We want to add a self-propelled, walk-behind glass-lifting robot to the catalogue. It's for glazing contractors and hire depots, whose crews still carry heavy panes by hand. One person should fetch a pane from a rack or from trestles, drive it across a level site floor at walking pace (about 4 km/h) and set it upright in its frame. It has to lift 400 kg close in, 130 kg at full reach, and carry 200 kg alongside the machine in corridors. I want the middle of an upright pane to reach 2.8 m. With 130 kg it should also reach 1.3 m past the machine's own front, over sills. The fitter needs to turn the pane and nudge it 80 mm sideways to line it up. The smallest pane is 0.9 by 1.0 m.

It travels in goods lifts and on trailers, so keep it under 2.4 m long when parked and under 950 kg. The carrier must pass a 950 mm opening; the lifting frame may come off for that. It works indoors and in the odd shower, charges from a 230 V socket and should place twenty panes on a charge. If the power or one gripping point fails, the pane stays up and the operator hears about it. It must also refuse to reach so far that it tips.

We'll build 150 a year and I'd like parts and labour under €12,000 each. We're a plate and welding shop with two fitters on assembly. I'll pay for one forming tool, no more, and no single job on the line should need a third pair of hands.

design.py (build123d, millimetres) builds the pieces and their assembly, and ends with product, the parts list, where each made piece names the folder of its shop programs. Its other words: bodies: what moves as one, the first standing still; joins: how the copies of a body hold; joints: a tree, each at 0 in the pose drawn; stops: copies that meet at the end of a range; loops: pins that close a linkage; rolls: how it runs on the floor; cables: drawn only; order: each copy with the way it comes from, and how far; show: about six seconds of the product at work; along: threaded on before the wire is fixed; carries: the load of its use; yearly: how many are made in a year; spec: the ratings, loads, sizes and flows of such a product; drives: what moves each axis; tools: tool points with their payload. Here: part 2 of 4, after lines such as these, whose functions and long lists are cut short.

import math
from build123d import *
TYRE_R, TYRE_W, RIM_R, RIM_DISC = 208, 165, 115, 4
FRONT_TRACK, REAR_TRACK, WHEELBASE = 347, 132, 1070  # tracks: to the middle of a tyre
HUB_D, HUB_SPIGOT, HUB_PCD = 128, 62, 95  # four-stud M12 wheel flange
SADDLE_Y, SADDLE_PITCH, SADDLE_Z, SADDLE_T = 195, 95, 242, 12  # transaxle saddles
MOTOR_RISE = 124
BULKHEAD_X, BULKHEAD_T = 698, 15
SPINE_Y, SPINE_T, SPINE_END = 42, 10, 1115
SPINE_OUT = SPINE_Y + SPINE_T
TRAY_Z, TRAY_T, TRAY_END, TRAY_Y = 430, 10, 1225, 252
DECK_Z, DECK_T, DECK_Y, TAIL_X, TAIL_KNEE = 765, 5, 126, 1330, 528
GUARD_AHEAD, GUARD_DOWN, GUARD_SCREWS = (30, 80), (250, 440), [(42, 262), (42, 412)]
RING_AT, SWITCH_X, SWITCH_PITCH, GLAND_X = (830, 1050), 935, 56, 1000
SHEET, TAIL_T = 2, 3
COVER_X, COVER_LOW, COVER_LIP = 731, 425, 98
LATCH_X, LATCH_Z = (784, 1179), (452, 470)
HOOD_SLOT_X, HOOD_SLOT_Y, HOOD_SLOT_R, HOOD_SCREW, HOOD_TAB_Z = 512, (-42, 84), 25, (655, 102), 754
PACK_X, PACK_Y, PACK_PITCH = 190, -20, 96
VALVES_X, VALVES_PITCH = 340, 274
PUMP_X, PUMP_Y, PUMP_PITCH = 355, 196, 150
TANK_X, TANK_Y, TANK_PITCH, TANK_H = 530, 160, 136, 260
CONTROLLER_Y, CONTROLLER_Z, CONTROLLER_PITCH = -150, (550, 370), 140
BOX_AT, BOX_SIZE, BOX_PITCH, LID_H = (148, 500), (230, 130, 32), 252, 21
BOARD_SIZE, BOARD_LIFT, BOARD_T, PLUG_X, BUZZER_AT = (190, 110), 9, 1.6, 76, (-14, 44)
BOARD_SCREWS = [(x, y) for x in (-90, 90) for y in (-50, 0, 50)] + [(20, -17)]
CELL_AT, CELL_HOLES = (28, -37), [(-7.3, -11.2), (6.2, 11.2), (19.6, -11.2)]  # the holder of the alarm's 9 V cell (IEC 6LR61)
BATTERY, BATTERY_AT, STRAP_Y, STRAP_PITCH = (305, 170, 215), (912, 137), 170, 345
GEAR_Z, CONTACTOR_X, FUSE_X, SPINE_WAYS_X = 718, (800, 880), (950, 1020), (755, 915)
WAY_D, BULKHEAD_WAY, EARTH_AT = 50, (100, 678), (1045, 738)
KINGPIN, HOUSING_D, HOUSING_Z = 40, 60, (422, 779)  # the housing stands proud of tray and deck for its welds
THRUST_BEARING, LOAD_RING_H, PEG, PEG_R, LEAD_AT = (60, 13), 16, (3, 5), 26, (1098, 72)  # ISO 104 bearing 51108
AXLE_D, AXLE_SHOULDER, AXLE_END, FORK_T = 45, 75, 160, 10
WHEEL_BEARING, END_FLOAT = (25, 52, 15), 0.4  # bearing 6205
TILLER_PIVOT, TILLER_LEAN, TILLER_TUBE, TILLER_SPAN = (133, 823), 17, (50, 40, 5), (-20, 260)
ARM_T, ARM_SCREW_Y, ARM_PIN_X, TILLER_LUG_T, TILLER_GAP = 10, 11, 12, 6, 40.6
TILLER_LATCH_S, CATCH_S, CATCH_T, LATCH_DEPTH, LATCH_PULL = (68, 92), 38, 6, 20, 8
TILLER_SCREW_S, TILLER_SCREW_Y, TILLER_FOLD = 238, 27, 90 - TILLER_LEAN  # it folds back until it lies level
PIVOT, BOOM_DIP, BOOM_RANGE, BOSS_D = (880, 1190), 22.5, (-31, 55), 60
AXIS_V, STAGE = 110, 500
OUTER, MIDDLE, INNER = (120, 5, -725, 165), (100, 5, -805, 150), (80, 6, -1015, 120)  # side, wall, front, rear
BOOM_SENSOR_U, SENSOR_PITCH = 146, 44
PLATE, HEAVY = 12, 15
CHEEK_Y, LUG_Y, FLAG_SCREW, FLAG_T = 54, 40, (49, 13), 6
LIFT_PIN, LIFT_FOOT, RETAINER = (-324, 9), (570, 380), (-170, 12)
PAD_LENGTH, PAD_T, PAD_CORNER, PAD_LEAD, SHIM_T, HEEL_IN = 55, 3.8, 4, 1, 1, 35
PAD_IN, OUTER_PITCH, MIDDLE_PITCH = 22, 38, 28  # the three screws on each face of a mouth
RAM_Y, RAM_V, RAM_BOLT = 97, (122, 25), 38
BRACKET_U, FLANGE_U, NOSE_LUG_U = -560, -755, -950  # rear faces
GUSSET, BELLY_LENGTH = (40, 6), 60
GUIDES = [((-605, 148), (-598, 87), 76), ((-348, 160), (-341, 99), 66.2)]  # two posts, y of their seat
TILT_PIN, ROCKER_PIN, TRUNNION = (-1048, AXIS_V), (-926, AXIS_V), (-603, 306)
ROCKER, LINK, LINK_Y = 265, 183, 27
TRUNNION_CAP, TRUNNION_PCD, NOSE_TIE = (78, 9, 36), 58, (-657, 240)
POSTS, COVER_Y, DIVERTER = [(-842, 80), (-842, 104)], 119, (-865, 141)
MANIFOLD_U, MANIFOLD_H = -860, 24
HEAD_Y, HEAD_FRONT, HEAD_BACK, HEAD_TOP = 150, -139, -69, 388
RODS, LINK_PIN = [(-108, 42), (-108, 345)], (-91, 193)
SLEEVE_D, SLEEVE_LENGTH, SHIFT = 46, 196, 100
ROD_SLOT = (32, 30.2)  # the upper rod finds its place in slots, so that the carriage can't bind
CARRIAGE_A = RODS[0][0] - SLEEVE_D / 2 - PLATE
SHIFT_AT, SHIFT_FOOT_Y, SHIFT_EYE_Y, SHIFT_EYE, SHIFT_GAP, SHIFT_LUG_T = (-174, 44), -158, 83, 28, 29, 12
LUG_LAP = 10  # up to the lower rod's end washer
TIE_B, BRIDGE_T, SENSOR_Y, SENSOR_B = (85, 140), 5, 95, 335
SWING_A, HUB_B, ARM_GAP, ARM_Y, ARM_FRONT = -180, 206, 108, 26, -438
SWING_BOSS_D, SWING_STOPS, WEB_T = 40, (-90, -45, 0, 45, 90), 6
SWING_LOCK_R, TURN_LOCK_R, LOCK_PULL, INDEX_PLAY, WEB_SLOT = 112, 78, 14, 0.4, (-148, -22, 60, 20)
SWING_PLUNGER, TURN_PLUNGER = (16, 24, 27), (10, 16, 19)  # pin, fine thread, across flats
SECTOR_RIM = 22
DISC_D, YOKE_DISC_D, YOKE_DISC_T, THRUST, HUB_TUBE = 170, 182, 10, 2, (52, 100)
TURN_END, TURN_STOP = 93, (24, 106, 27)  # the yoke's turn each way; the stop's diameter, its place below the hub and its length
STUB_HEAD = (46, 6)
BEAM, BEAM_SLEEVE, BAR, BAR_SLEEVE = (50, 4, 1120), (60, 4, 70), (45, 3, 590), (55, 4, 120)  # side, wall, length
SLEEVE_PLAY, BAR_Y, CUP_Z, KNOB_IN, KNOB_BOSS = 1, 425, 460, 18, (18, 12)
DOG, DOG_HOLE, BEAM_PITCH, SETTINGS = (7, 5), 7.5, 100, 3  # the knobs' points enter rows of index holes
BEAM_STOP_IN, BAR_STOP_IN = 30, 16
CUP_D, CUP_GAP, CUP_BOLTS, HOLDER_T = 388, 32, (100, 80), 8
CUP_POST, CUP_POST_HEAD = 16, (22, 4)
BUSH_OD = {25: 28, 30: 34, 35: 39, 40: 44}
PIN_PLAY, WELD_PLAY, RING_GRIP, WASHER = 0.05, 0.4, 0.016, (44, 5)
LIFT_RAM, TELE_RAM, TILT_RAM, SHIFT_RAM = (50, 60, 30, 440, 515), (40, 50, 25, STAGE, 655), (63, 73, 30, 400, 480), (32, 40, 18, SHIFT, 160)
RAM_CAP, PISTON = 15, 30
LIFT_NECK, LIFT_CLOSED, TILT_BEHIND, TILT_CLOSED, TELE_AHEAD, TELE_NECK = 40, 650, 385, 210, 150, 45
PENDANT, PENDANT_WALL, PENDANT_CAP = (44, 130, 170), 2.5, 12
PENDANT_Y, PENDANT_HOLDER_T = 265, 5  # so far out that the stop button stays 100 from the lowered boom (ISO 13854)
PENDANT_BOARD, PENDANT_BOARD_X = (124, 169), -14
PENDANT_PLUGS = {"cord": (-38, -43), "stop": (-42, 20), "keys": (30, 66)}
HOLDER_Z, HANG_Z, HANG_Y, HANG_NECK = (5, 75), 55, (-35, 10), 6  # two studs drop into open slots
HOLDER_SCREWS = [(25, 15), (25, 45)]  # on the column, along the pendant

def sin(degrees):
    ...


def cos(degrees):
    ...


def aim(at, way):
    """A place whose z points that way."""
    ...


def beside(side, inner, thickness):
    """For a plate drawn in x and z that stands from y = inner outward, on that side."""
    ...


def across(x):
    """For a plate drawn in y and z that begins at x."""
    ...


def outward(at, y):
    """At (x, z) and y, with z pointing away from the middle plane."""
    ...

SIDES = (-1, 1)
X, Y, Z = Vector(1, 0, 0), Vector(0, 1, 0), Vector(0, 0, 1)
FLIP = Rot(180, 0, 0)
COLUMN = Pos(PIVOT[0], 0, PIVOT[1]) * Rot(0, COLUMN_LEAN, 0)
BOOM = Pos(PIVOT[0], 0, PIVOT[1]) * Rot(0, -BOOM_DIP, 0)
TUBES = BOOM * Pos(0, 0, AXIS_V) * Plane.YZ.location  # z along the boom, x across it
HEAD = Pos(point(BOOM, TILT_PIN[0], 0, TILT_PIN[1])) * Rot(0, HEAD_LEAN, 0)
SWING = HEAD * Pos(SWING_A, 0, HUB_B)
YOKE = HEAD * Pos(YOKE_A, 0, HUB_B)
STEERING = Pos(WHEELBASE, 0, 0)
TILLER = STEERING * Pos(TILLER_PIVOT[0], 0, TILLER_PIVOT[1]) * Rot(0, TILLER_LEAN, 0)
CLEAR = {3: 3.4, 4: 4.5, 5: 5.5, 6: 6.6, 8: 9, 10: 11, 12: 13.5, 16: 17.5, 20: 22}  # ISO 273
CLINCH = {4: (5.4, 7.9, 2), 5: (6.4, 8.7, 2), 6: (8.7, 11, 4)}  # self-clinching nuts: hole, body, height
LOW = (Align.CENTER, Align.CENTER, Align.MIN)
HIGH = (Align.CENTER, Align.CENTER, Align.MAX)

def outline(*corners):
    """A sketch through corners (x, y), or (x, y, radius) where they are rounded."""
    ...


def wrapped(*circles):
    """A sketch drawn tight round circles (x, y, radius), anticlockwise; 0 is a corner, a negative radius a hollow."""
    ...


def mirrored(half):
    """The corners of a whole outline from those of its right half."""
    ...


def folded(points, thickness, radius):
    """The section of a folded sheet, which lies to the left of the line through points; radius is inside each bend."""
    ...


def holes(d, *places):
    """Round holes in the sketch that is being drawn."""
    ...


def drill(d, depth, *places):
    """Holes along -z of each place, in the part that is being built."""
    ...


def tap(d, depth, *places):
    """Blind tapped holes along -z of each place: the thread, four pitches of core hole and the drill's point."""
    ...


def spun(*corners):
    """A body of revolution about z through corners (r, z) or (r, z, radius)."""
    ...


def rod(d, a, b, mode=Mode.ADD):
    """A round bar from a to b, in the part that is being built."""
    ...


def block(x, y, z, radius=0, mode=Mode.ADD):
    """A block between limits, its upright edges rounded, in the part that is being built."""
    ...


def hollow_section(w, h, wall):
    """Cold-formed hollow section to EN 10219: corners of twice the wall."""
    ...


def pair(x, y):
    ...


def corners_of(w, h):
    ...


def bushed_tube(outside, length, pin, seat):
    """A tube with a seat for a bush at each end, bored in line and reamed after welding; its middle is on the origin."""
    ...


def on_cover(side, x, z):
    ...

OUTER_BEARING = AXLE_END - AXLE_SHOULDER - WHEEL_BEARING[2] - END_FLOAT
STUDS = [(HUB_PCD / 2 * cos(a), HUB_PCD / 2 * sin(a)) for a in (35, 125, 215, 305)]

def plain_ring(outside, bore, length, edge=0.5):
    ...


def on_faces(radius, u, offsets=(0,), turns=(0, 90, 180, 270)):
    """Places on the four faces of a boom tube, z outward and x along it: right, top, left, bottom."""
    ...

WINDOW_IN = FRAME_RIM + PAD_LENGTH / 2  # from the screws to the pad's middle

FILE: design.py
def make_nose_cover():
    with BuildPart() as cover:
        with BuildSketch(Plane.YZ.offset(-900)):
            add(folded([(-COVER_Y, 64), (-COVER_Y, 172), (-80, 172)], TAIL_T, 3))
        extrude(amount=190)
        drill(CLEAR[6], TAIL_T, *[outward(p, -COVER_Y - TAIL_T) for p in POSTS])
        drill(CLINCH[5][0], TAIL_T, *[outward((DIVERTER[0] + s * 22, DIVERTER[1]), -COVER_Y - TAIL_T) for s in SIDES])
        drill(13, TAIL_T, *[outward((DIVERTER[0], DIVERTER[1] + s * 10), -COVER_Y - TAIL_T) for s in SIDES])
    return cover.part


# ======== Pins
def plain_pin(d, length, ends=2, bevel=1):
    r, end = (d - PIN_PLAY) / 2, length / 2
    with BuildPart() as pin:
        add(spun((0, -end), (r - bevel, -end), (r, bevel - end), (r, end - 1), (r - 1, end), (0, end)))
        tap(10, 20, *[Pos(0, 0, end), FLIP * Pos(0, 0, end)][:ends])
    return pin.part


def make_pivot_pin():  # the bevel is the groove for its flag's weld, which is laid at 250 C and carries no load
    return plain_pin(35, 2 * (CHEEK_Y + PLATE) + FLAG_T, 1, FLAG_T / 2)


def make_pin_flag():
    with BuildPart() as flag:
        with BuildSketch():
            add(wrapped((0, 0, 24), (*FLAG_SCREW, 12)))
            holes(35 + WELD_PLAY / 2, (0, 0))
            holes(CLEAR[8], FLAG_SCREW)
        extrude(amount=FLAG_T)
    return flag.part


def make_lift_pin():
    return plain_pin(30, 2 * SPINE_OUT)


def make_head_pin():
    return plain_pin(30, 2 * (HEAD_Y + HEAVY))


def make_swing_pin():
    return plain_pin(25, ARM_GAP + 2 * PLATE)


def make_rocker_pin():
    r, neck, end = (30 - PIN_PLAY) / 2, (25 - PIN_PLAY) / 2, CHEEK_Y + PLATE
    half = [(r, CHEEK_Y - 0.5), (r - 0.5, CHEEK_Y), (neck, CHEEK_Y), (neck, end - 1), (neck - 1, end), (0, end)]
    with BuildPart() as pin:
        add(spun(*half, *[(x, -z) for x, z in half[::-1]]))
        tap(10, 20, Pos(0, 0, end), FLIP * Pos(0, 0, end))
    return pin.part


def make_end_washer():
    return plain_ring(WASHER[0], CLEAR[10], WASHER[1], 1)


# ======== Tilt linkage and head
def bowed_bar(length, bow, width, eyes, bores):
    """A bar from the origin up the y axis, bowed toward +x."""
    with BuildPart() as bar:
        with BuildSketch() as sketch:
            with BuildLine(mode=Mode.PRIVATE) as middle:
                ThreePointArc((0, 0), (bow, length / 2), (0, length))
            SlotArc(middle.line.edge(), width)
            for y, eye in zip((0, length), eyes):
                with Locations((0, y)):
                    Circle(eye)
            fillet([v for v in sketch.vertices() if min(abs(math.hypot(v.X, v.Y - y) - eye) for y, eye in zip((0, length), eyes)) < 0.01 and abs(v.Y) > 0.01 and abs(v.Y - length) > 0.01], 25)
            for y, bore in zip((0, length), bores):
                holes(bore, (0, y))
        extrude(amount=PLATE)
    return bar.part


def make_rocker():  # the pair bears 41 kN with the head fully down
    return bowed_bar(ROCKER, 40, 52, (29, 29), (25, 25))


def make_link():
    return bowed_bar(LINK, -20, 44, (35, 29), (SLEEVE_D + WELD_PLAY, BUSH_OD[30]))


def make_head_cheek():
    with BuildPart() as cheek:
        with BuildSketch():
            add(outline((HEAD_FRONT, 8, 10), (-120, -32, 10), (32, -32, 22), (32, 32, 22), (HEAD_BACK, 32, 20), (HEAD_BACK, 160, 20), (HEAD_BACK + 8, 175, 20), (HEAD_BACK + 8, 211, 20), (HEAD_BACK, 226, 20),
                        (HEAD_BACK, HEAD_TOP, 10), (HEAD_FRONT, HEAD_TOP, 10)))
            holes(30, (0, 0), LINK_PIN, RODS[0])
            with Locations(RODS[1]):
                SlotOverall(*ROD_SLOT, rotation=90, mode=Mode.SUBTRACT)
        extrude(amount=HEAVY)
    return cheek.part


def make_head_bridge():
    back, top = HEAD_BACK - 1, HEAD_TOP - 3
    with BuildPart() as bridge:
        with BuildSketch(Plane.XZ):
            add(folded([(back, 300), (back, top), (HEAD_FRONT + 8, top)], BRIDGE_T, 6))
        extrude(amount=HEAD_Y, both=True)
        drill(5, BRIDGE_T, *[aim((back, SENSOR_Y + s * SENSOR_PITCH / 2, SENSOR_B), X) for s in SIDES])
    return bridge.part


def make_head_tie():
    with BuildPart() as tie:
        with BuildSketch():
            add(outline(*mirrored([(HEAD_Y, TIE_B[0]), (HEAD_Y, TIE_B[1])])))
        extrude(amount=PLATE)
    return tie.part


def shift_lug(*root):
    with BuildPart() as lug:
        with BuildSketch():
            add(wrapped((0, 0, 14), *[(*corner, 0) for corner in root]))
            holes(10.2, (0, 0))
        extrude(amount=SHIFT_LUG_T)
    return lug.part


def make_cheek_lug():
    """It laps onto the cheek's outer face, and its two fillet welds run round that corner."""
    reach, face = HEAD_FRONT - SHIFT_AT[0], -HEAD_Y - HEAVY - SHIFT_FOOT_Y
    return shift_lug((reach + LUG_LAP, face - LUG_LAP), (reach + LUG_LAP, face), (reach, face), (reach, face + HEAVY))


def make_carriage_lug():
    return shift_lug(*pair(CARRIAGE_A - SHIFT_AT[0], 14))


def make_slide_sleeve():
    return bushed_tube(SLEEVE_D, SLEEVE_LENGTH, 30, 30)


def make_carriage_plate():
    half, low, top = SLEEVE_LENGTH / 2, RODS[0][1] - 24, RODS[1][1] + 20
    with BuildPart() as plate:
        with BuildSketch():
            add(outline(*mirrored([(half, low, 4), (half, low + 60, 20), (half - 14, low + 100, 20), (half - 14, top - 100, 20), (half, top - 60, 20), (half, top, 4)])))
        extrude(amount=PLATE)
    return plate.part


def make_swing_sector():
    r, back = SWING_LOCK_R + SECTOR_RIM, CARRIAGE_A - SWING_A
    with BuildPart() as sector:
        with BuildSketch():
            Circle(r)
            add(outline((SECTOR_RIM, -r), (r, -r), (r, r), (SECTOR_RIM, r), (back, 60), (back, -60)), mode=Mode.SUBTRACT)
            holes(SWING_BOSS_D + WELD_PLAY, (0, 0))
            holes(SWING_PLUNGER[0] + INDEX_PLAY, *[(-SWING_LOCK_R * cos(a), -SWING_LOCK_R * sin(a)) for a in SWING_STOPS])
        extrude(amount=PLATE)
    return sector.part


def make_swing_lug():
    """Its two horns stop the arm's webs."""
    back = CARRIAGE_A - SWING_A
    half = [(0, 34), (ARM_Y + WEB_T, 42), (ARM_Y + WEB_T, 66), (back, 66)]
    with BuildPart() as lug:
        with BuildSketch():
            Circle(34)
            add(outline(*half, *[(x, -y) for x, y in half[::-1]]))
            holes(SWING_BOSS_D + WELD_PLAY, (0, 0))
        extrude(amount=PLATE)
    return lug.part


def make_swing_web():
    half, back = ARM_GAP / 2 - 1.5 - PLATE, CARRIAGE_A - SWING_A
    with BuildPart() as web:
        with BuildSketch():
            add(outline(*pair(SWING_BOSS_D / 2, half), *pair(back, half)[::-1]))
        extrude(amount=PLATE)
    return web.part


def make_swing_boss():
    return bushed_tube(SWING_BOSS_D, ARM_GAP - 2 - END_FLOAT, 25, 25)


ARM_REACH = ARM_FRONT - SWING_A


def arm_bar(lock):
    with BuildPart() as bar:
        with BuildSketch():
            add(wrapped((0, 0, 32), (ARM_REACH, 40, 0), (ARM_REACH, -40, 0)))
            holes(25, (0, 0))
            if lock:
                holes(SWING_PLUNGER[1], (-SWING_LOCK_R, 0))
        extrude(amount=PLATE)
    return bar.part


def make_upper_arm_bar():
    return arm_bar(True)


def make_lower_arm_bar():
    return arm_bar(False)


def make_arm_web():
    half, notch = ARM_GAP / 2, -SWING_LOCK_R - SECTOR_RIM - 4
    with BuildPart() as web:
        with BuildSketch():
            add(outline((ARM_REACH, -half), (-48, -half), (-48, half - 16, 4), (notch, half - 16, 4), (notch, half), (ARM_REACH, half)))
            with Locations(WEB_SLOT[:2]):
                SlotOverall(*WEB_SLOT[2:], mode=Mode.SUBTRACT)
        extrude(amount=WEB_T)
    return web.part


def make_arm_disc():
    with BuildPart() as disc:
        with BuildSketch():
            add(wrapped((0, 0, DISC_D / 2), (0, TURN_LOCK_R, 15)))
            add(wrapped((0, 0, DISC_D / 2), (0, -TURN_STOP[1], 22)))
            Circle(DISC_D / 2)
            holes(HUB_TUBE[0] + WELD_PLAY, (0, 0))
            holes(TURN_PLUNGER[1], (0, TURN_LOCK_R))
            holes(TURN_STOP[0] + WELD_PLAY, (0, -TURN_STOP[1]))
        extrude(amount=PLATE)
    return disc.part


def make_turn_stop():  # it ends the yoke's turn before the hoses wind up, and stands proud of the arm disc's back for its weld
    with BuildPart() as stop:
        Cylinder(TURN_STOP[0] / 2, TURN_STOP[2], align=LOW)
    return stop.part


def make_hub_tube():
    return bushed_tube(*HUB_TUBE, 35, 30)


# ======== Yoke
def make_yoke_disc():
    with BuildPart() as disc:
        with BuildSketch():
            Circle(YOKE_DISC_D / 2)
            with Locations(*[Rot(0, 0, s * TURN_END) * Pos(s * TURN_STOP[0], -88) for s in SIDES]):  # two ears meet the turn stop
                Rectangle(TURN_STOP[0], 56)
            holes(35 + WELD_PLAY / 2, (0, 0))
            with PolarLocations(TURN_LOCK_R, 8):
                Circle((TURN_PLUNGER[0] + INDEX_PLAY) / 2, mode=Mode.SUBTRACT)
        extrude(amount=YOKE_DISC_T)
    return disc.part


STUB_LENGTH = YOKE_DISC_T + 2 * THRUST + HUB_TUBE[1] + END_FLOAT


def make_yoke_stub():
    """It passes through both walls of the main beam and the disc, which bear on it 55 apart. Its head lies on the beam's front,
    where it is welded all round in the open; the hub's side has no weld. The pane bends it with 130 MPa."""
    r, head, neck = (35 - PIN_PLAY) / 2, STUB_HEAD[0] / 2, -BEAM[0]
    front = neck - STUB_HEAD[1]
    with BuildPart() as stub:
        add(spun((0, front), (head - 1, front), (head, front + 1), (head, neck), (r, neck), (r, STUB_LENGTH - 1), (r - 1, STUB_LENGTH), (0, STUB_LENGTH)))
        tap(10, 20, Pos(0, 0, STUB_LENGTH))
    return stub.part


def make_main_beam():
    side, wall, length = BEAM
    with BuildPart() as beam:
        extrude(hollow_section(side, side, wall), length / 2, both=True)
        drill(35 + WELD_PLAY / 2, side, aim((side / 2, 0, 0), X))
        drill(CLEAR[6], wall, *[aim((side / 2, 0, s * (length / 2 - BEAM_STOP_IN)), X) for s in SIDES])
        drill(DOG_HOLE, wall + 3, *[knob_seat(BEAM, s * (BAR_Y - k * BEAM_PITCH)) for s in SIDES for k in range(SETTINGS)])
    return beam.part


def make_cross_bar():
    """It has a row of index holes for use above the beam, and one for use below."""
    side, wall, length = BAR
    holder, knob = CUP_Z - BEAM_SLEEVE[0] / 2, BAR_SLEEVE[2] / 2 - KNOB_IN
    with BuildPart() as bar:
        extrude(hollow_section(side, side, wall), length)
        drill(CLEAR[6], wall, aim((side / 2, 0, length - BAR_STOP_IN), X))
        drill(DOG_HOLE, wall + 4, *[Rot(0, 0, 45 - 45 * s) * knob_seat(BAR, holder + (s - 2 * k) * knob) for s in SIDES for k in range(SETTINGS)])
    return bar.part


def corner_reach(side, wall):
    """From a square tube's axis to the crown of a corner."""
    return (side / 2 - 2 * wall) * math.sqrt(2) + 2 * wall


def knob_seat(sleeve, z):
    return Rot(0, 0, -45) * Pos(corner_reach(*sleeve[:2]), 0, z) * Rot(0, 90, 0)


BEAM_KNOB, BAR_KNOB = knob_seat(BEAM_SLEEVE, 0), knob_seat(BAR_SLEEVE, BAR_SLEEVE[2] / 2 - KNOB_IN)


def sleeve(sizes, seat):
    side, wall, length = sizes
    with BuildPart() as tube:
        extrude(hollow_section(side, side, wall), length / 2, both=True)
        drill(10.5, 12, seat)
    return tube.part


def make_beam_sleeve():
    return sleeve(BEAM_SLEEVE, BEAM_KNOB)


def make_holder_sleeve():
    return sleeve(BAR_SLEEVE, BAR_KNOB)


def make_knob_boss():
    return plain_ring(KNOB_BOSS[0], 10, KNOB_BOSS[1], 2)


def make_holder_plate():
    with BuildPart() as plate:
        with BuildSketch():
            RectangleRounded(CUP_BOLTS[0] + 30, CUP_BOLTS[1] + 30, 8)
            holes(CUP_POST + 0.5, *corners_of(*CUP_BOLTS))
        extrude(amount=HOLDER_T)
    return plate.part


def make_cup_post():
    """Its screw clamps it on the cup's back, and it slides in the holder. The upright pane bends it with 18 N m on one circuit; its foot stays shut to 30."""
    r, head, neck = CUP_POST / 2, CUP_POST_HEAD[0] / 2, -CUP_GAP - HOLDER_T
    with BuildPart() as post:
        add(spun((CLEAR[8] / 2, neck), (r - 0.3, neck), (r, neck + 0.3), (r, 0), (head, 0), (head, CUP_POST_HEAD[1] - 0.5), (head - 0.5, CUP_POST_HEAD[1]), (CLEAR[8] / 2, CUP_POST_HEAD[1])))
    return post.part


# ======== Pendant holder and boards
def make_pendant_holder():
    t, y, slot = PENDANT_HOLDER_T, SPINE_OUT - PENDANT_Y, HANG_NECK + 1
    x = -PENDANT[0] / 2 - 0.3 - t
    with BuildPart() as holder:
        with BuildSketch(Plane.XY.offset(HOLDER_Z[0])):
            add(folded([(x, 25), (x, y), (38, y)], t, t))
        extrude(amount=HOLDER_Z[1] - HOLDER_Z[0])
        drill(CLEAR[6], t, *[aim((a, y + t, z), Y) for a, z in HOLDER_SCREWS])
        with BuildSketch(Plane.YZ.offset(x)):
            with Locations(*[(b, HANG_Z - HANG_NECK / 2 + 20) for b in HANG_Y]):
                SlotOverall(40, slot, rotation=90)
        extrude(amount=t, mode=Mode.SUBTRACT)
    return holder.part


def make_logic_board():
    with BuildPart() as board:
        with BuildSketch():
            Rectangle(*BOARD_SIZE)
            holes(3.2, *BOARD_SCREWS)
            with Locations(CELL_AT):
                holes(2.3, *CELL_HOLES)
        extrude(amount=BOARD_T)
    return board.part


def make_pendant_board():
    with BuildPart() as board:
        with BuildSketch():
            Rectangle(*PENDANT_BOARD)
        extrude(amount=BOARD_T)
    return board.part


# ======== Standard parts
SOCKET_HEADS = {3: (5.5, 3, 2.5), 5: (8.5, 5, 4), 6: (10, 6, 5), 8: (13, 8, 6), 10: (16, 10, 8)}  # ISO 4762: head, height, key
BUTTON_HEADS = {4: (7.6, 2.2, 2.5), 5: (9.5, 2.75, 3), 6: (10.5, 3.3, 4), 8: (14, 4.4, 5), 10: (17.5, 5.5, 6)}  # ISO 7380
HEXAGONS = {6: (10, 4, 5.2), 8: (13, 5.3, 6.8), 10: (16, 6.4, 8.4), 12: (18, 7.5, 10.8), 16: (24, 10, 14.8)}  # ISO 4017 and 4032: across flats, head, nut


def hexagon(flats, low, high, mode=Mode.ADD):
    """A hexagon about z, in the part that is being built."""
    r = flats / math.sqrt(3)
    extrude(Pos(0, 0, low) * outline(*[(r * cos(a), r * sin(a)) for a in range(0, 360, 60)]), high - low, dir=Z, mode=mode)


def cap_screw(d, length):
    head, height, key = SOCKET_HEADS[d]
    with BuildPart() as screw:
        add(spun((0, -length), (d / 2, -length), (d / 2, 0), (head / 2, 0), (head / 2, height), (0, height)))
        hexagon(key, height / 2, height, Mode.SUBTRACT)
    return screw.part


def button_screw(d, length):
    head, height, key = BUTTON_HEADS[d]
    with BuildPart() as screw:
        add(spun((0, -length), (d / 2, -length), (d / 2, 0), (head / 2, 0), (head / 2, 0.15 * height), (0.42 * head, 0.55 * height), (0.23 * head, height), (0, height)))
        hexagon(key, 0.4 * height, height, Mode.SUBTRACT)
    return screw.part


def hex_bolt(d, length):
    with BuildPart() as bolt:
        Cylinder(d / 2, length, align=HIGH)
        hexagon(HEXAGONS[d][0], 0, HEXAGONS[d][1])
    return bolt.part


def hex_nut(d):
    with BuildPart() as nut:
        hexagon(HEXAGONS[d][0], 0, HEXAGONS[d][2])
        Cylinder(d / 2, 20, align=LOW, mode=Mode.SUBTRACT)
    return nut.part


def lock_nut(d):
    flats, _, height = HEXAGONS[d]
    with BuildPart() as nut:
        add(hex_nut(d))
        add(spun((d / 2, height), (0.47 * flats, height), (0.4 * flats, height + 0.3 * d), (d / 2, height + 0.3 * d)))
    return nut.part


def clinch_nut(d):
    shank, body, height = CLINCH[d]
    with BuildPart() as nut:
        add(spun((d / 2, -0.9), (shank / 2, -0.9), (shank / 2, 0), (body / 2, 0), (body / 2, height), (d / 2, height)))
    return nut.part


def make_grommet():
    r = WAY_D / 2 + 0.3
    with BuildPart() as grommet:
        add(spun((r - 3, 2), (r + 3, 2), (r + 3, 0), (r, 0), (r, -BULKHEAD_T), (r - 3, -BULKHEAD_T)))
    return grommet.part


def ring(outside, bore, length):
    with BuildPart() as part:
        Cylinder(outside / 2, length, align=LOW)
        Cylinder(bore / 2, length, align=LOW, mode=Mode.SUBTRACT)
    return part.part


def bush(pin, length):
    """Its mouth lies on z = 0, the rest below; it comes 0.06 over its seat."""
    with BuildPart() as part:
        Cylinder(BUSH_OD[pin] / 2 + 0.03, length, align=HIGH)
        Cylinder(pin / 2 + 0.02, length, align=HIGH, mode=Mode.SUBTRACT)
    return part.part


def make_gland():
    with BuildPart() as gland:
        add(spun((4.5, -8), (8, -8), (8, 0), (7.6, 0), (7.6, 5.5), (10.6, 5.5), (10.6, 20), (7.6, 25), (4.5, 25)))
        hexagon(19, 0, 3.5)
        Cylinder(4.5, 60, mode=Mode.SUBTRACT)
    return gland.part


# ======== Wheels, axle and steering, bought
RIM_SEAT = [(RIM_R, 58), (103, 58), (103, 36), (88, 22)]


def make_tyre():
    """16 x 6.50-8 turf tyre, foam filled; the outer side is +z."""
    side, root = TYRE_W / 2, TYRE_R - 8
    tread = [(TYRE_R - 9, 43), (root - 9, 43), (root - 8, 38), (TYRE_R - 7, 38), (TYRE_R - 1, 17), (root, 17), (root, 12), (TYRE_R, 12)]
    half = [*RIM_SEAT[::-1], (RIM_R + 1, 67), (136, side, 30), (163, side, 45), (TYRE_R - 19, 67, 30), *tread]
    with BuildPart() as tyre:
        add(spun(*half, *[(c[0], -c[1], *c[2:]) for c in half[::-1]]))
        cut = extrude(Plane.XZ * outline((root + 1, 1), (root - 11, 52), (root - 36, side + 6), (TYRE_R + 8, side + 6), (TYRE_R + 8, 1)), 2.5, both=True, mode=Mode.PRIVATE)
        with Locations(*[Rot(0, 0, a + 5 * (turn > 0)) * Rot(turn, 0, 0) * Rot(slant, 0, 0) for a in range(0, 360, 10) for turn, slant in ((0, 22), (180, -22))]):
            add(cut, mode=Mode.SUBTRACT)
    return tyre.part


def make_rim():
    dish = [(HUB_SPIGOT / 2, 0), (78, 0), (85, 8), (85, 23.5, 6), (100, 37.5, 6), (100, 62, 8), (RIM_R - 4, 62), (RIM_R - 2, 66), (RIM_R, 66)]
    back = [(c[0], -c[1], *c[2:]) for c in dish[:2:-1]]
    with BuildPart() as rim:
        add(spun(*dish, *RIM_SEAT, *[(r, -z) for r, z in RIM_SEAT[::-1]], *back, (85, -RIM_DISC), (HUB_SPIGOT / 2, -RIM_DISC)))
        drill(CLEAR[12], RIM_DISC, *STUDS)
        rod(8, (28, -88, 27), (22, -70, 52))  # valve
    return rim.part


FLANGE_Y = FRONT_TRACK - RIM_DISC


def make_transaxle():
    tube, rest = FLANGE_Y - 15, SADDLE_Z - TYRE_R
    with BuildPart() as axle:
        with BuildSketch(Plane.XZ.offset(-70)):
            add(wrapped((0, 0, 77), (0, MOTOR_RISE, 58)))
        extrude(amount=-80)
        rod(55, (0, -tube, 0), (0, tube, 0))
        rod(90, (0, 28, 0), (0, 160, 0))  # differential
        rod(113, (0, -110, MOTOR_RISE), (0, 70, MOTOR_RISE))  # motor
        rod(104, (0, -160, MOTOR_RISE), (0, -110, MOTOR_RISE))  # brake
        block((-20, 20), (-100, -60), (MOTOR_RISE + 50, MOTOR_RISE + 70), 4)  # terminals
        for s in SIDES:
            block((-67, 67), (s * SADDLE_Y - 20, s * SADDLE_Y + 20), (rest - 12, rest))
            drill(13, 12, *[Pos(k * SADDLE_PITCH / 2, s * SADDLE_Y, rest) for k in SIDES])
            drill(30.05, 100, outward((0, 0), s * tube))
    return axle.part


def make_axle_flange():
    with BuildPart() as flange:
        add(spun((0, -115), (15, -115), (15, -14), (HUB_D / 2, -14), (HUB_D / 2, 0), (HUB_SPIGOT / 2 - 0.1, 0), (HUB_SPIGOT / 2 - 0.1, 8), (8, 8), (8, 28), (0, 28)))
        hexagon(24, 8, 22)
        with Locations(*STUDS):
            Cylinder(6, 18, align=LOW)
    return flange.part


def make_hub_cap():
    r = WHEEL_BEARING[1] / 2 + 0.25
    with BuildPart() as cap:
        add(spun((r - 2, -7), (r, -7), (r, 0), (r + 4, 0), (r + 4, 16, 6), (0, 16), (0, 14), (r - 2, 14)))
    return cap.part


def make_thrust_race():  # the shaft washer with its balls
    outside, height = THRUST_BEARING
    with BuildPart() as race:
        add(spun((KINGPIN / 2, 0), (outside / 2 - 1, 0), (outside / 2 - 1, height - 4), (KINGPIN / 2 + 1, height - 4), (KINGPIN / 2 + 1, 4), (KINGPIN / 2, 4)))
    return race.part


def make_thrust_seat():  # the housing washer with its dust band
    r, height = THRUST_BEARING[0] / 2, THRUST_BEARING[1]
    with BuildPart() as seat:
        add(spun((KINGPIN / 2 + 1, height - 4), (r - 0.9, height - 4), (r - 0.9, 1.5), (r, 1.5), (r, height), (KINGPIN / 2 + 1, height)))
    return seat.part


def make_load_ring():  # its pegs keep it off the kingpin and from turning
    with BuildPart() as cell:
        add(ring(HOUSING_D, KINGPIN + 2, LOAD_RING_H))
        with Locations(*[Pos(*p, LOAD_RING_H) for p in pair(0, PEG_R)]):
            Cylinder(PEG[0] / 2, PEG[1], align=LOW)
    return cell.part


def make_tiller_head():
    """Body of the bought tiller head, in the tiller's coordinates."""
    with BuildPart() as head:
        for s, front, back, half in [(215, -33, 33, 30), (255, -44, 36, 42), (340, -50, 42, 47), (420, -56, 40, 45), (462, -52, 30, 40)]:
            with BuildSketch(Plane.XY.offset(s)):
                with Locations(((front + back) / 2, 0)):
                    RectangleRounded(back - front, 2 * half, 14)
        loft()
        block((-TILLER_TUBE[0] / 2 - 0.3, TILLER_TUBE[0] / 2 + 0.3), (-TILLER_GAP / 2, TILLER_GAP / 2), (200, TILLER_SPAN[1]), mode=Mode.SUBTRACT)
        block((-12, 12), (-12, 12), (250, 300), 4, Mode.SUBTRACT)  # room of its plug
        for s in SIDES:
            drill(CLEAR[5], 30, outward((0, TILLER_SCREW_S), s * 45))
            drill(11, 50 - TILLER_SCREW_Y, outward((0, TILLER_SCREW_S), s * 50))
    return head.part


def make_tiller_grips():
    """Both loop handles and the back shell that joins them."""
    path = [(6, 30, 402), (16, 100, 410), (40, 152, 384), (44, 156, 325), (26, 108, 280), (4, 30, 272)]
    with BuildPart() as grips:
        for s in SIDES:
            with BuildLine():
                loop = Spline([(w, s * y, z) for w, y, z in path])
            with BuildSketch(Plane(loop @ 0, z_dir=loop % 0)):
                Circle(16)
            sweep(path=loop)
        with BuildSketch(Plane.XZ):
            add(outline((20, 258), (42, 258, 6), (54, 340, 60), (50, 418, 10), (20, 418)))
        extrude(amount=50, both=True)
        add(make_tiller_head(), mode=Mode.SUBTRACT)
        block((-30, 30), (-25, 25), (200, 310), mode=Mode.SUBTRACT)
    return grips.part.solids().sort_by(SortBy.VOLUME)[-1]


def make_thumb_wing():
    with BuildPart() as wing:
        with BuildSketch():
            add(wrapped((-26, 0, 9), (0, -2, 17), (44, 6, 5)))
        extrude(amount=13, both=True)
        chamfer(wing.edges().filter_by(Axis.Z, reverse=True), 3)
    return wing.part


def make_belly_pad():
    with BuildPart() as pad:
        with BuildSketch(Plane.XZ):
            add(outline((-46, 462), (31, 462), (41, 440), (58, 446, 5), (30, 486, 50), (-46, 484, 10)))
        extrude(amount=38, both=True)
        add(make_tiller_head(), mode=Mode.SUBTRACT)
    return pad.part


def make_tiller_latch():
    """Its origin is on the bolt's axis, under the catch."""
    face, low = LATCH_DEPTH / 2, CATCH_T + 2
    with BuildPart() as latch:
        block((-face, face), (-11, 11), (low, TILLER_LATCH_S[1] - CATCH_S + 8), 2)
        rod(10.1, (0, 0, low), (0, 0, low + 8 + LATCH_PULL), Mode.SUBTRACT)
        block((-face, 0), (-2.6, 2.6), (low + 2, low + 7 + LATCH_PULL), mode=Mode.SUBTRACT)
        drill(CLEAR[5], LATCH_DEPTH, *[aim((-face, 0, s - CATCH_S), -X) for s in TILLER_LATCH_S])
    return latch.part


def make_latch_bolt():
    low = CATCH_T + 2
    with BuildPart() as bolt:
        add(spun((0, 0), (4, 0), (5, 1), (5, low + 8), (0, low + 8)))
        block((-24, 0), (-2.5, 2.5), (low + 2, low + 7))
    return bolt.part


def make_cover_latch():
    low, pitch = COVER_LOW - LATCH_Z[0], LATCH_Z[1] - LATCH_Z[0]
    with BuildPart() as latch:
        block((-9, 9), (low - 3, pitch + 7), (0, 2), 1)
        block((-6, 6), (low - 3, -6), (2, 9), 2)
        block((-5, 5), (low - 3, low - 0.5), (-14, 0))
        block((-5, 5), (low - 0.5, TRAY_Z - LATCH_Z[0] - 0.4), (-14, -8))
        drill(CLEAR[4], 2, Pos(0, 0, 2), Pos(0, pitch, 2))
    return latch.part


def make_load_eye():
    with BuildPart() as eye:
        add(spun((0, -22), (6, -22), (6, 0), (17, 0), (17, 14, 3), (0, 14)))
        with Locations((0, -8, 8)):
            Torus(21, 5.5)
        hexagon(18, 14, 21)
    return eye.part


# ======== Cylinders, bought
def barrel(sizes, rear):
    bore, outside, stem, stroke, length = sizes
    floor, roof, front = rear + RAM_CAP, rear + RAM_CAP + PISTON + stroke, rear + length
    return spun((0, rear), (outside / 2 - 2, rear), (outside / 2, rear + 2), (outside / 2, front - 2), (outside / 2 - 2, front), (stem / 2 + 0.03, front), (stem / 2 + 0.03, roof), (bore / 2, roof), (bore / 2, floor), (0, floor))


def piston_rod(sizes, rear, front):
    bore, stem = sizes[0] / 2 - 0.03, sizes[2] / 2
    return spun((0, rear), (bore, rear), (bore, rear + PISTON), (stem, rear + PISTON), (stem, front), (0, front))


def pipe(d, *points):
    """A bent oil pipe, in the part that is being built."""
    with BuildLine(mode=Mode.PRIVATE) as line:
        FilletPolyline(points, radius=d)
    path = line.wire()
    with BuildSketch(Plane(path @ 0, z_dir=path % 0), mode=Mode.PRIVATE) as section:
        Circle(d / 2)
    sweep(section.sketch, path)


def ram_eye(d, width):
    rod(d, (0, -width / 2, 0), (0, width / 2, 0))
    rod(30.05, (0, -width / 2, 0), (0, width / 2, 0), Mode.SUBTRACT)


def make_lift_barrel():
    r, top = LIFT_RAM[1] / 2, LIFT_NECK + LIFT_RAM[4]
    with BuildPart() as ram:
        add(barrel(LIFT_RAM, LIFT_NECK))
        rod(40, (0, 0, 16), (0, 0, LIFT_NECK))
        ram_eye(52, 2 * SPINE_Y - 1)
        block((-r - 42, -r + 3), (-24, 24), (70, 150), 3)  # counterbalance valve
        pipe(10, (-r - 13, 0, 145), (-r - 13, 0, top - 55), (-r + 2, 0, top - 55))
    return ram.part


def make_lift_rod():
    with BuildPart() as ram:
        add(piston_rod(LIFT_RAM, LIFT_NECK + RAM_CAP - LIFT_CLOSED, -20))
        rod(38, (0, 0, -80), (0, 0, -17))
        ram_eye(52, 2 * LUG_Y - 1)
    return ram.part


def telescope_barrel(up, valve_in):
    r, rear = TELE_RAM[1] / 2, TELE_AHEAD - TELE_RAM[4]
    with BuildPart() as ram:
        block((-RAM_BOLT - 12, RAM_BOLT + 12), (-28, 28), (-14, 0), 10)
        drill(CLEAR[10], 14, *[(s * RAM_BOLT, 0) for s in SIDES])
        drill(2 * r - 2, 14, (0, 0))
        add(barrel(TELE_RAM, rear))
        block(sorted((up * (r - 3), up * (r + 42))), (-18, 18), (rear + valve_in, rear + valve_in + 150), 3)  # counterbalance valve
        rod(20, (up * (r + 22), 0, rear + valve_in + 150), (up * (r + 22), 0, rear + valve_in + 180))
        pipe(8, (0, r - 3, rear + 150), (0, r + 10, rear + 150), (0, r + 10, TELE_AHEAD - 45), (0, r - 3, TELE_AHEAD - 45))
    return ram.part


def make_first_barrel():
    return telescope_barrel(1, 15)


def make_second_barrel():
    return telescope_barrel(-1, 40)


def make_telescope_rod():
    with BuildPart() as ram:
        add(piston_rod(TELE_RAM, RAM_CAP - TELE_RAM[4] - TELE_NECK, 0))
        Cylinder(8, 36, align=LOW)
    return ram.part


def make_tilt_barrel():
    r, y = TILT_RAM[1] / 2, INNER[0] / 2
    with BuildPart() as ram:
        block((-42, 42), (0.5 - y, y - 0.5), (-22, 22), 14)
        rod(25 - PIN_PLAY, (0, -y - PLATE - 10, 0), (0, y + PLATE + 10, 0))
        Cylinder(r - 1, 44, mode=Mode.SUBTRACT)
        add(barrel(TILT_RAM, -TILT_BEHIND))
        block((r - 4, r + 34), (-22, 22), (-310, -175), 3)  # counterbalance valve
        for z in (-195, -290):
            rod(22, (r + 24, -36, z), (r + 24, 0, z))
        rod(16, (r + 22, 0, -345), (r + 22, 0, -140))
        pipe(8, (r + 10, 0, -180), (r + 10, 0, 70), (r - 3, 0, 70))
    return ram.part


def make_tilt_rod():
    with BuildPart() as ram:
        add(piston_rod(TILT_RAM, RAM_CAP - TILT_BEHIND - TILT_CLOSED, -17))
        ram_eye(50, 2 * LINK_Y - 1)
    return ram.part


def shift_eye():
    """Round eye with a bolt hole along x."""
    rod(28, (-SHIFT_EYE / 2, 0, 0), (SHIFT_EYE / 2, 0, 0))
    rod(10.1, (-SHIFT_EYE / 2, 0, 0), (SHIFT_EYE / 2, 0, 0), Mode.SUBTRACT)


def make_shift_barrel():
    with BuildPart() as ram:
        add(barrel(SHIFT_RAM, 15))
        rod(24, (0, 0, 6), (0, 0, 15))
        shift_eye()
        for z in (32, 160):
            rod(12, (-17, 0, z), (-34, 0, z))
    return ram.part


def make_shift_rod():
    with BuildPart() as ram:
        add(piston_rod(SHIFT_RAM, 15 + RAM_CAP + SHIFT / 2 - SHIFT_EYE_Y + SHIFT_FOOT_Y, -8))
        shift_eye()
    return ram.part


# ======== Yoke fittings, bought
def plunger_body(pin, screw, flats):
    r = screw / 2
    with BuildPart() as body:
        add(spun((0, -PLATE), (r, -PLATE), (r, 0), (r - 1, 0), (r - 1, 34), (0, 34)))
        hexagon(flats, 0, 7)
        drill(pin + 0.05, PLATE + LOCK_PULL, Pos(0, 0, LOCK_PULL))
        drill(6.05, 34, Pos(0, 0, 34))
    return body.part


def make_swing_lock_body():
    return plunger_body(*SWING_PLUNGER)


def make_turn_lock_body():
    return plunger_body(*TURN_PLUNGER)


def plunger_pin(d, knob, top):
    with BuildPart() as pin:
        add(spun((0, -23), (d / 2 - 1, -23), (d / 2, -22), (d / 2, 0), (3, 0), (3, 34), (knob / 2, 34), (knob / 2, top, 3), (0, top)))
    return pin.part


def make_swing_lock():  # with the arm swung and the head tilted it holds the whole pane: 16 kN, 80 MPa in shear
    return plunger_pin(SWING_PLUNGER[0], 20, 66)


def make_turn_lock():
    return plunger_pin(TURN_PLUNGER[0], 20, 88)


def make_star_knob():
    """Its origin is the shoulder behind the dog point."""
    with BuildPart() as knob:
        with BuildSketch(Plane.XY.offset(40)):
            add(wrapped(*[(r * cos(36 * k), r * sin(36 * k), size) for k, (r, size) in enumerate([(21, 9), (39, -16)] * 5)]))
        extrude(amount=16)
        chamfer(knob.edges().group_by(Axis.Z)[-1], 3)
        add(spun((0, -DOG[1]), (DOG[0] / 2, -DOG[1]), (DOG[0] / 2, 0), (5, 0), (5, 28), (11, 28), (13, 40), (0, 40)))
    return knob.part


def tube_plug(side, wall, depth):
    with BuildPart() as plug:
        block((-side / 2, side / 2), (-side / 2, side / 2), (0, 5), 2 * wall)
        block((wall - side / 2, side / 2 - wall), (wall - side / 2, side / 2 - wall), (-depth, 0), wall)
    return plug.part


def make_beam_plug():
    return tube_plug(*BEAM[:2], 14)


def make_bar_plug():
    return tube_plug(*BAR[:2], 9)


CUP_SEAT = [(0, -18), (157, -18), (157, -9)]
CUP_PORT = (150, 0, 6)

def make_cup_back():
    with BuildPart() as back:
        add(spun(*CUP_SEAT, (152, -7), (139, -11), (86, -11), (78, 0, 4), (0, 0)))
        drill(8, 12, (0, 0), *corners_of(*CUP_BOLTS[::-1]))
        rod(14, (104, 0, -12), (104, 0, 14))
        rod(16, (96, 0, CUP_PORT[2]), CUP_PORT)  # G1/4 elbow and quick coupling
    return back.part


def make_cup_pad():
    r = CUP_D / 2
    with BuildPart() as pad:
        add(spun(*CUP_SEAT, (r - 26, -9, 12), (r, -28), (r, -31), (r - 8, -31), (r - 28, -25), (0, -25)))
    return pad.part


def make_cup_buffer():
    with BuildPart() as buffer:
        add(spun((0, -10), (4, -10), (4, 0), (24, 0), (21, CUP_GAP / 2, 40), (24, CUP_GAP + 0.5), (0, CUP_GAP + 0.5)))
    return buffer.part


def make_vacuum_manifold():
    with BuildPart() as manifold:
        block((-26, 26), (-30, 30), (0, MANIFOLD_H), 3)
        drill(CLEAR[6], MANIFOLD_H, *[Pos(*p, MANIFOLD_H) for p in pair(0, 20)])
        for x, y in corners_of(34, 20):
            rod(14, (x, y, MANIFOLD_H), (x, y, 60))
    return manifold.part


def make_diverter():
    with BuildPart() as valve:
        block((-33, 33), (-24, 24), (0, 22), 3)
        drill(CLEAR[5], 22, *[Pos(s * 22, 0, 22) for s in SIDES])
        for s in SIDES:
            rod(13, (s * 12, 24, 11), (s * 12, 44, 11))
            rod(12, (0, s * 10, 0), (0, s * 10, -25))
    return valve.part


# ======== Power, oil and vacuum units, bought
def foot(pitch, width, screw, thickness=4):
    """A unit's foot with its two screw holes, in the part that is being built."""
    block((-pitch / 2 - 9, pitch / 2 + 9), (-width / 2, width / 2), (0, thickness), 5)
    drill(CLEAR[screw], thickness, *[Pos(s * pitch / 2, 0, thickness) for s in SIDES])


def make_power_pack():
    with BuildPart() as pack:
        foot(PACK_PITCH, 70, 8)
        block((-36, 36), (-35, 35), (4, 140), 4)
        rod(114, (0, -200, 87), (0, -35, 87))  # motor
        rod(160, (0, 35, 87), (0, 250, 87))  # tank
        rod(34, (0, 190, 160), (0, 190, 190))  # filler
        for s in SIDES:
            rod(10, (s * 18, -170, 135), (s * 18, -170, 160))
    return pack.part


def make_valve_block():
    with BuildPart() as valves:
        foot(VALVES_PITCH, 70, 8)
        block((-125, 125), (-38, 38), (4, 84), 2)
        for x in range(-100, 101, 50):
            block((x - 21, x + 21), (-28, 28), (84, 128), 2)
            rod(36, (x, -68, 107), (x, 68, 107))  # the two coils
    return valves.part


def make_vacuum_pump():
    with BuildPart() as pump:
        foot(PUMP_PITCH, 64, 6)
        rod(56, (-62, 0, 31), (20, 0, 31))
        block((15, 64), (-31, 31), (4, 105), 8)
    return pump.part


def make_vacuum_tank():
    with BuildPart() as tank:
        foot(TANK_PITCH, 50, 6)
        add(spun((0, 4), (55, 4, 15), (55, TANK_H, 30), (0, TANK_H)))
        drill(12, 12, Pos(0, 0, TANK_H))
    return tank.part


def make_vacuum_valve():
    with BuildPart() as valve:
        block((-30, 30), (-18, 18), (0, 36), 2)
        rod(12, (0, 0, -10), (0, 0, 0))
        rod(28, (-14, 0, 36), (-14, 0, 76))  # release coil
        rod(22, (16, 0, 36), (16, 0, 66))  # transducer and switch
    return valve.part


def make_controller():
    with BuildPart() as controller:
        foot(CONTROLLER_PITCH, 120, 6)
        block((-60, 60), (-58, 58), (4, 42), 8)
        for y in (-42, -14, 14, 42):
            rod(12, (40, y, 42), (40, y, 50))
        block((-50, -30), (-25, 25), (42, 52), 2)
    return controller.part


def make_battery():
    l, w, h = BATTERY
    with BuildPart() as battery:
        block((-l / 2, l / 2), (-w / 2, w / 2), (0, h), 6)
        for s in SIDES:
            rod(17, (s * 120, -55, h), (s * 120, -55, h + 16))
    return battery.part


def make_contactor():
    with BuildPart() as contactor:
        foot(CONTACTOR_X[1] - CONTACTOR_X[0], 44, 6)
        block((-29, 29), (-22, 22), (4, 56), 5)
        for s in SIDES:
            rod(10, (s * 14, 0, 56), (s * 14, 0, 68))
    return contactor.part


def make_fuse_holder():
    with BuildPart() as holder:
        foot(FUSE_X[1] - FUSE_X[0], 36, 6)
        block((-26, 26), (-17, 17), (4, 32), 4)
        for s in SIDES:
            rod(10, (s * 16, 0, 32), (s * 16, 0, 42))
    return holder.part


CORD_PORT = (-100, 19, 45)


def make_charger():
    with BuildPart() as charger:
        foot(FUSE_X[1] - CONTACTOR_X[0], 60, 6)
        block((-100, 100), (-30, 30), (4, 62), 3)
        for y in range(-24, 25, 12):
            block((-100, 100), (y - 1.5, y + 1.5), (62, 70))
        drill(16, 10, aim(CORD_PORT, -X))
    return charger.part


def make_main_switch():
    with BuildPart() as switch:
        foot(SWITCH_PITCH, 44, 5)
        add(spun((0, -45), (18, -45), (18, 4), (11, 4), (11, 14), (6.1, 14), (6.1, 6), (8.1, 6), (8.1, 2), (0, 2)))
    return switch.part


def make_switch_key():
    with BuildPart() as key:
        add(spun((0, -11), (8, -11), (8, -8.1), (6, -8.1), (6, 0), (8, 0), (8, 10), (0, 10)))
        block((-20, 14), (-5, 5), (10, 26), 4)
    return key.part


def make_inclinometer():
    with BuildPart() as sensor:
        foot(SENSOR_PITCH, 36, 5, 3)
        block((-16, 16), (-18, 18), (3, 20), 3)
    return sensor.part


BOX_POSTS, BOX_ENTRIES = corners_of(BOX_SIZE[0] - 16, BOX_SIZE[1] - 16), (-42, -18, 18, 42)


def box_half(height, hollow, parting):
    """Walls, corner posts and half of each cable entry, in the part that is being built."""
    l, w, _ = BOX_SIZE
    block((-l / 2, l / 2), (-w / 2, w / 2), (0, height), 6)
    for y in BOX_ENTRIES:
        rod(18, (-l / 2 - 12, y, parting), (l / 2 + 12, y, parting))
        rod(10, (-l / 2 - 12, y, parting), (l / 2 + 12, y, parting), Mode.SUBTRACT)
    block((-l, l), (-w, w), (0, height), mode=Mode.INTERSECT)
    block((3 - l / 2, l / 2 - 3), (3 - w / 2, w / 2 - 3), hollow, 3, Mode.SUBTRACT)
    with Locations(*BOX_POSTS):
        Cylinder(6, height, align=LOW)


def make_logic_box():  # it parts through its entries, so that the looms are laid in with their plugs on
    h = BOX_SIZE[2]
    with BuildPart() as box:
        foot(BOX_PITCH, 24, 6)
        box_half(h, (3, h), h)
        with Locations(*BOARD_SCREWS):
            Cylinder(3.5, BOARD_LIFT, align=LOW)
        drill(3, 7, *[Pos(*p, BOARD_LIFT) for p in BOARD_SCREWS])
        drill(4, 12, *[Pos(*p, h) for p in BOX_POSTS])
    return box.part


def make_logic_lid():
    with BuildPart() as lid:
        box_half(LID_H, (0, LID_H - 3), 0)
        drill(CLEAR[4], LID_H, *[Pos(*p, LID_H) for p in BOX_POSTS])
        rod(28, (*BUZZER_AT, LID_H - 8), (*BUZZER_AT, LID_H))
        drill(22, 8, Pos(*BUZZER_AT, LID_H))
    return lid.part


def make_sounder():
    with BuildPart() as sounder:
        add(spun((0, -22), (10, -22), (10, -8), (11, -8), (11, 0), (15, 0), (15, 10, 2), (3, 10), (3, 6), (0, 6)))
    return sounder.part


def make_mains_plug():  # CEE 7/7
    with BuildPart() as plug:
        add(spun((0, 0), (5, 0), (7, -14), (18, -28, 6), (18, -46), (0, -46)))
        for s in SIDES:
            rod(4.8, (s * 9.5, 0, -46), (s * 9.5, 0, -65))
    return plug.part


# ======== Pendant, bought parts
PENDANT_PORT, CAP_PORTS, STUD_DEPTH = (4, -38), corners_of(35, 120), 5
TAIL_SLOT = (PENDANT_PLUGS["keys"][0], PENDANT[2] - 30)  # the keypad's tail and its socket lie just under the top cap


def make_pendant_case():
    t, w, h = PENDANT
    inside = w / 2 - PENDANT_WALL
    with BuildPart() as case:
        block((-t / 2, t / 2), (-w / 2, w / 2), (0, h), 6)
        block((PENDANT_WALL - t / 2, t / 2 - PENDANT_WALL), (-inside, inside), (0, h), 3, Mode.SUBTRACT)
        for s in SIDES:  # card guides
            for x in (PENDANT_BOARD_X - 2.1, PENDANT_BOARD_X + BOARD_T + 0.1):
                block((x, x + 2), sorted((s * (inside - 3), s * (inside + 1))), (0, h))
        block((t / 2 - PENDANT_WALL, t / 2), (TAIL_SLOT[0] - 10, TAIL_SLOT[0] + 10), (TAIL_SLOT[1] - 2, TAIL_SLOT[1] + 2), mode=Mode.SUBTRACT)
        for x, y in [(t / 2, y) for y in range(-56, -37, 6)] + [(x, -w / 2) for x in range(-12, 13, 6)]:  # the ribbed grip
            rod(1.6, (x, y, 0), (x, y, h), Mode.SUBTRACT)
        for y in HANG_Y:
            block((-t / 2, STUD_DEPTH - t / 2), (y - 5, y + 5), (0, h))
            drill(4, STUD_DEPTH, aim((-t / 2, y, HANG_Z), -X))
        for p in CAP_PORTS:
            rod(6, (*p, 0), (*p, h))
            rod(3, (*p, 0), (*p, h), Mode.SUBTRACT)
    return case.part


def pendant_cap(port, way):
    t, w, _ = PENDANT
    with BuildPart() as cap:
        block((-t / 2, t / 2), (-w / 2, w / 2), sorted((0, way * PENDANT_CAP)), 6)
        rod(port, (*PENDANT_PORT, 0), (*PENDANT_PORT, way * PENDANT_CAP), Mode.SUBTRACT)
        for p in CAP_PORTS:
            rod(CLEAR[3], (*p, 0), (*p, way * PENDANT_CAP), Mode.SUBTRACT)
            rod(6, (*p, way * (PENDANT_CAP - 3)), (*p, way * PENDANT_CAP), Mode.SUBTRACT)
    return cap.part


def make_hanging_stud():
    neck = PENDANT_HOLDER_T + 0.8
    with BuildPart() as stud:
        add(spun((0, -STUD_DEPTH), (2, -STUD_DEPTH), (2, 0), (HANG_NECK / 2, 0), (HANG_NECK / 2, neck), (6, neck), (6, neck + 3, 1), (0, neck + 3)))
        hexagon(3, neck + 1, neck + 3, Mode.SUBTRACT)
    return stud.part


def make_pendant_top():
    return pendant_cap(22, 1)


def make_pendant_foot():
    return pendant_cap(16, -1)


RELEASE_KEYS_X = (-24, 46)
# Lamps: release, power, two for errors, tipping, vacuum A and B, warning, and the three speeds
LAMPS = [*[(x, 69) for x in RELEASE_KEYS_X], (-2, 63), (10, 66), (24, 66), *[(x, 48) for x in (-6, 8, 15, 28)], *[(x, 21) for x in (-6, 12, 30)]]


def make_keypad():
    with BuildPart() as keypad:
        block((-34, 58), (-80, 80), (0, 0.8), 3)
        for x in (-20, -2, 26, 44):
            for y in (-58, -36, -14, 8):
                block((x - 8, x + 8), (y - 7, y + 7), (0.8, 1.4), 2)
        for x in (-6, 12, 30):
            block((x - 6, x + 6), (26, 36), (0.8, 1.4), 2)
        for x in RELEASE_KEYS_X:
            rod(10, (x, 60, 0.8), (x, 60, 1.4))
        for lamp in LAMPS:
            rod(3, (*lamp, 0.8), (*lamp, 1.1))
    return keypad.part


def make_stop_button():
    with BuildPart() as button:
        add(spun((0, -40), (10, -40), (10, -12), (11, -12), (11, 0), (14, 0), (14, 6), (9, 6), (9, 11), (15, 13), (15, 25, 3), (0, 25)))
    return button.part


# ======== Where the copies stand
def both(frame, at, y):
    """Left and right of a frame's middle plane, z outward."""
    return [frame * outward(at, s * y) for s in SIDES]


def plates(frame, inner, thickness):
    return [frame * beside(s, inner, thickness) for s in SIDES]


def raised(places, height):
    return [place * Pos(0, 0, height) for place in places]


def spread(places, points, height=0):
    return [place * Pos(*p, height) for place in places for p in points]


def behind(places, depth):
    """Where a nut sits at the far side of so much metal."""
    return [place * Pos(0, 0, -depth) * FLIP for place in places]


def ears(place, pitch, height=4):
    return spread([place], [(s * pitch / 2, 0) for s in SIDES], height)


GROUND = Location()
FRONT_WHEELS, REAR_WHEELS = both(GROUND, (0, TYRE_R), FRONT_TRACK), both(STEERING, (0, TYRE_R), REAR_TRACK)
REAR_HUBS = both(STEERING, (0, TYRE_R), AXLE_SHOULDER)
WHEEL_BEARINGS = [hub * Pos(0, 0, z) for hub in REAR_HUBS for z in (0, OUTER_BEARING)]
AXLE_ENDS = both(STEERING, (0, TYRE_R), AXLE_END)
ON_BULKHEAD = [Pos(BULKHEAD_X, y, z) * Rot(0, -90, 0) for y, z in [(CONTROLLER_Y, z) for z in CONTROLLER_Z] + [BOX_AT]]
BOX = ON_BULKHEAD[2]
CONTACTOR, FUSE = [outward((sum(xs) / 2, GEAR_Z), -SPINE_OUT) for xs in (CONTACTOR_X, FUSE_X)]
CHARGER = outward(((CONTACTOR_X[0] + FUSE_X[1]) / 2, GEAR_Z), SPINE_OUT)
SWITCH = Pos(SWITCH_X, 0, DECK_Z) * Rot(0, 0, 90)
LATCHES = [on_cover(s, x, LATCH_Z[0]) * Rot(0, 0, 90 + 90 * s) for s in SIDES for x in LATCH_X]
HOOD_POSTS = [Pos(*p, HOOD_TAB_Z) for p in pair(*HOOD_SCREW)]
TELESCOPES = [BOOM * Pos(u, RAM_Y, v) * Rot(0, -90, 0) for u, v in zip((BRACKET_U, FLANGE_U), RAM_V)]
GUIDE_SEATS = [BOOM * outward(p, -y) for *posts, y in GUIDES for p in posts]
MOUTHS = [[TUBES * p for p in on_faces(side / 2 - wall, front + PAD_IN)] for side, wall, front, _ in (OUTER, MIDDLE)]
MOUTH_PADS = [spread(mouth, [(-WINDOW_IN, 0)], -SHIM_T) for mouth in MOUTHS]
HEEL_PADS = [[TUBES * p for p in on_faces(side / 2 + SHIM_T, rear - HEEL_IN)] for side, _, _, rear in (MIDDLE, INNER)]
SHIMS = [mouth + behind(heel, 0) for mouth, heel in zip(MOUTH_PADS, HEEL_PADS)]
BOOM_SENSOR = BOOM * Pos(BOOM_SENSOR_U, 0, AXIS_V - OUTER[0] / 2) * FLIP * Rot(0, 0, 90)
TIES = [RETAINER, NOSE_TIE]
GUARD_SEATS = [p for ahead, down in GUARD_SCREWS for p in both(COLUMN, (-ahead, -down), SPINE_OUT)]
GUSSETS = [BOOM * Pos(BRACKET_U - HEAVY, OUTER[0] / 2, RAM_V[0] + s * (TELE_RAM[1] / 2 + 4) - GUSSET[1] / 2) for s in SIDES]
CATCH = TILLER * Pos(-TILLER_TUBE[0] / 2 - LATCH_DEPTH / 2, 0, CATCH_S)
EARTH = outward(EARTH_AT, SPINE_OUT)
LATCH_SCREWS = spread(LATCHES, [(0, 0), (0, LATCH_Z[1] - LATCH_Z[0])], 2)
MANIFOLD = BOOM * Pos(MANIFOLD_U, 0, AXIS_V - INNER[0] / 2) * FLIP
VALVE_ON_NOSE = BOOM * outward(DIVERTER, -COVER_Y - TAIL_T)
TRUNNIONS = plates(BOOM * Pos(TRUNNION[0], 0, TRUNNION[1]), INNER[0] / 2 + PLATE, 0)
TRUNNIONS[1] *= FLIP * Rot(0, 0, 2 * BOOM_DIP)
HEAD_PINS = [(0, 0), LINK_PIN, *RODS]
SHIFT_LUGS_B = (SHIFT_AT[1] - SHIFT_GAP / 2 - SHIFT_LUG_T, SHIFT_AT[1] + SHIFT_GAP / 2)
SHIFT_ENDS = [HEAD * Pos(SHIFT_AT[0], y, SHIFT_AT[1]) for y in (SHIFT_FOOT_Y, SHIFT_EYE_Y)]
ALONG_Y = Plane((0, 0, 0), x_dir=Z, z_dir=Y).location
SENSOR = HEAD * Plane((HEAD_BACK - 1, SENSOR_Y, SENSOR_B), x_dir=Y, z_dir=X).location
SWING_ENDS = [SWING * turn * Pos(0, 0, ARM_GAP / 2) for turn in (GROUND, FLIP)]
LOCKS = [SWING * Pos(-SWING_LOCK_R, 0, ARM_GAP / 2 + PLATE), SWING * Pos(ARM_REACH, 0, TURN_LOCK_R) * Rot(0, 90, 0)]
STUB = YOKE * across(BEAM[0] / 2)
HUB = STUB * Pos(0, 0, YOKE_DISC_T + THRUST + HUB_TUBE[1] / 2)
CROSSES = [YOKE * Pos(SLEEVE_PLAY, s * BAR_Y, -SLEEVE_PLAY) for s in SIDES]
BARS = [cross * turn * Pos(0, 0, BEAM_SLEEVE[0] / 2) for cross in CROSSES for turn in (GROUND, FLIP)]
END_STOPS = [bar * aim((BAR[0] / 2, 0, BAR[2] - BAR_STOP_IN), X) for bar in BARS] + [YOKE * aim((BEAM[0] / 2, s * (BEAM[2] / 2 - BEAM_STOP_IN), 0), X) for s in SIDES]
HOLDERS = [cross * Pos(SLEEVE_PLAY, -SLEEVE_PLAY, s * CUP_Z) for cross in CROSSES for s in (1, -1)]
CUPS = [holder * Pos(-BAR_SLEEVE[0] / 2 - HOLDER_T - CUP_GAP, 0, 0) * Rot(0, 90, 0) for holder in HOLDERS]
KNOB_SEATS = [cross * Rot(90, 0, 0) * BEAM_KNOB for cross in CROSSES] + [holder * BAR_KNOB for holder in HOLDERS]
KNOB_DEPTHS = [corner_reach(*out[:2]) - corner_reach(*tube[:2]) + SLEEVE_PLAY * math.sqrt(2) for out, tube in [(BEAM_SLEEVE, BEAM)] * 2 + [(BAR_SLEEVE, BAR)] * 4]
KNOBS = [seat * Pos(0, 0, -depth) for seat, depth in zip(KNOB_SEATS, KNOB_DEPTHS)]
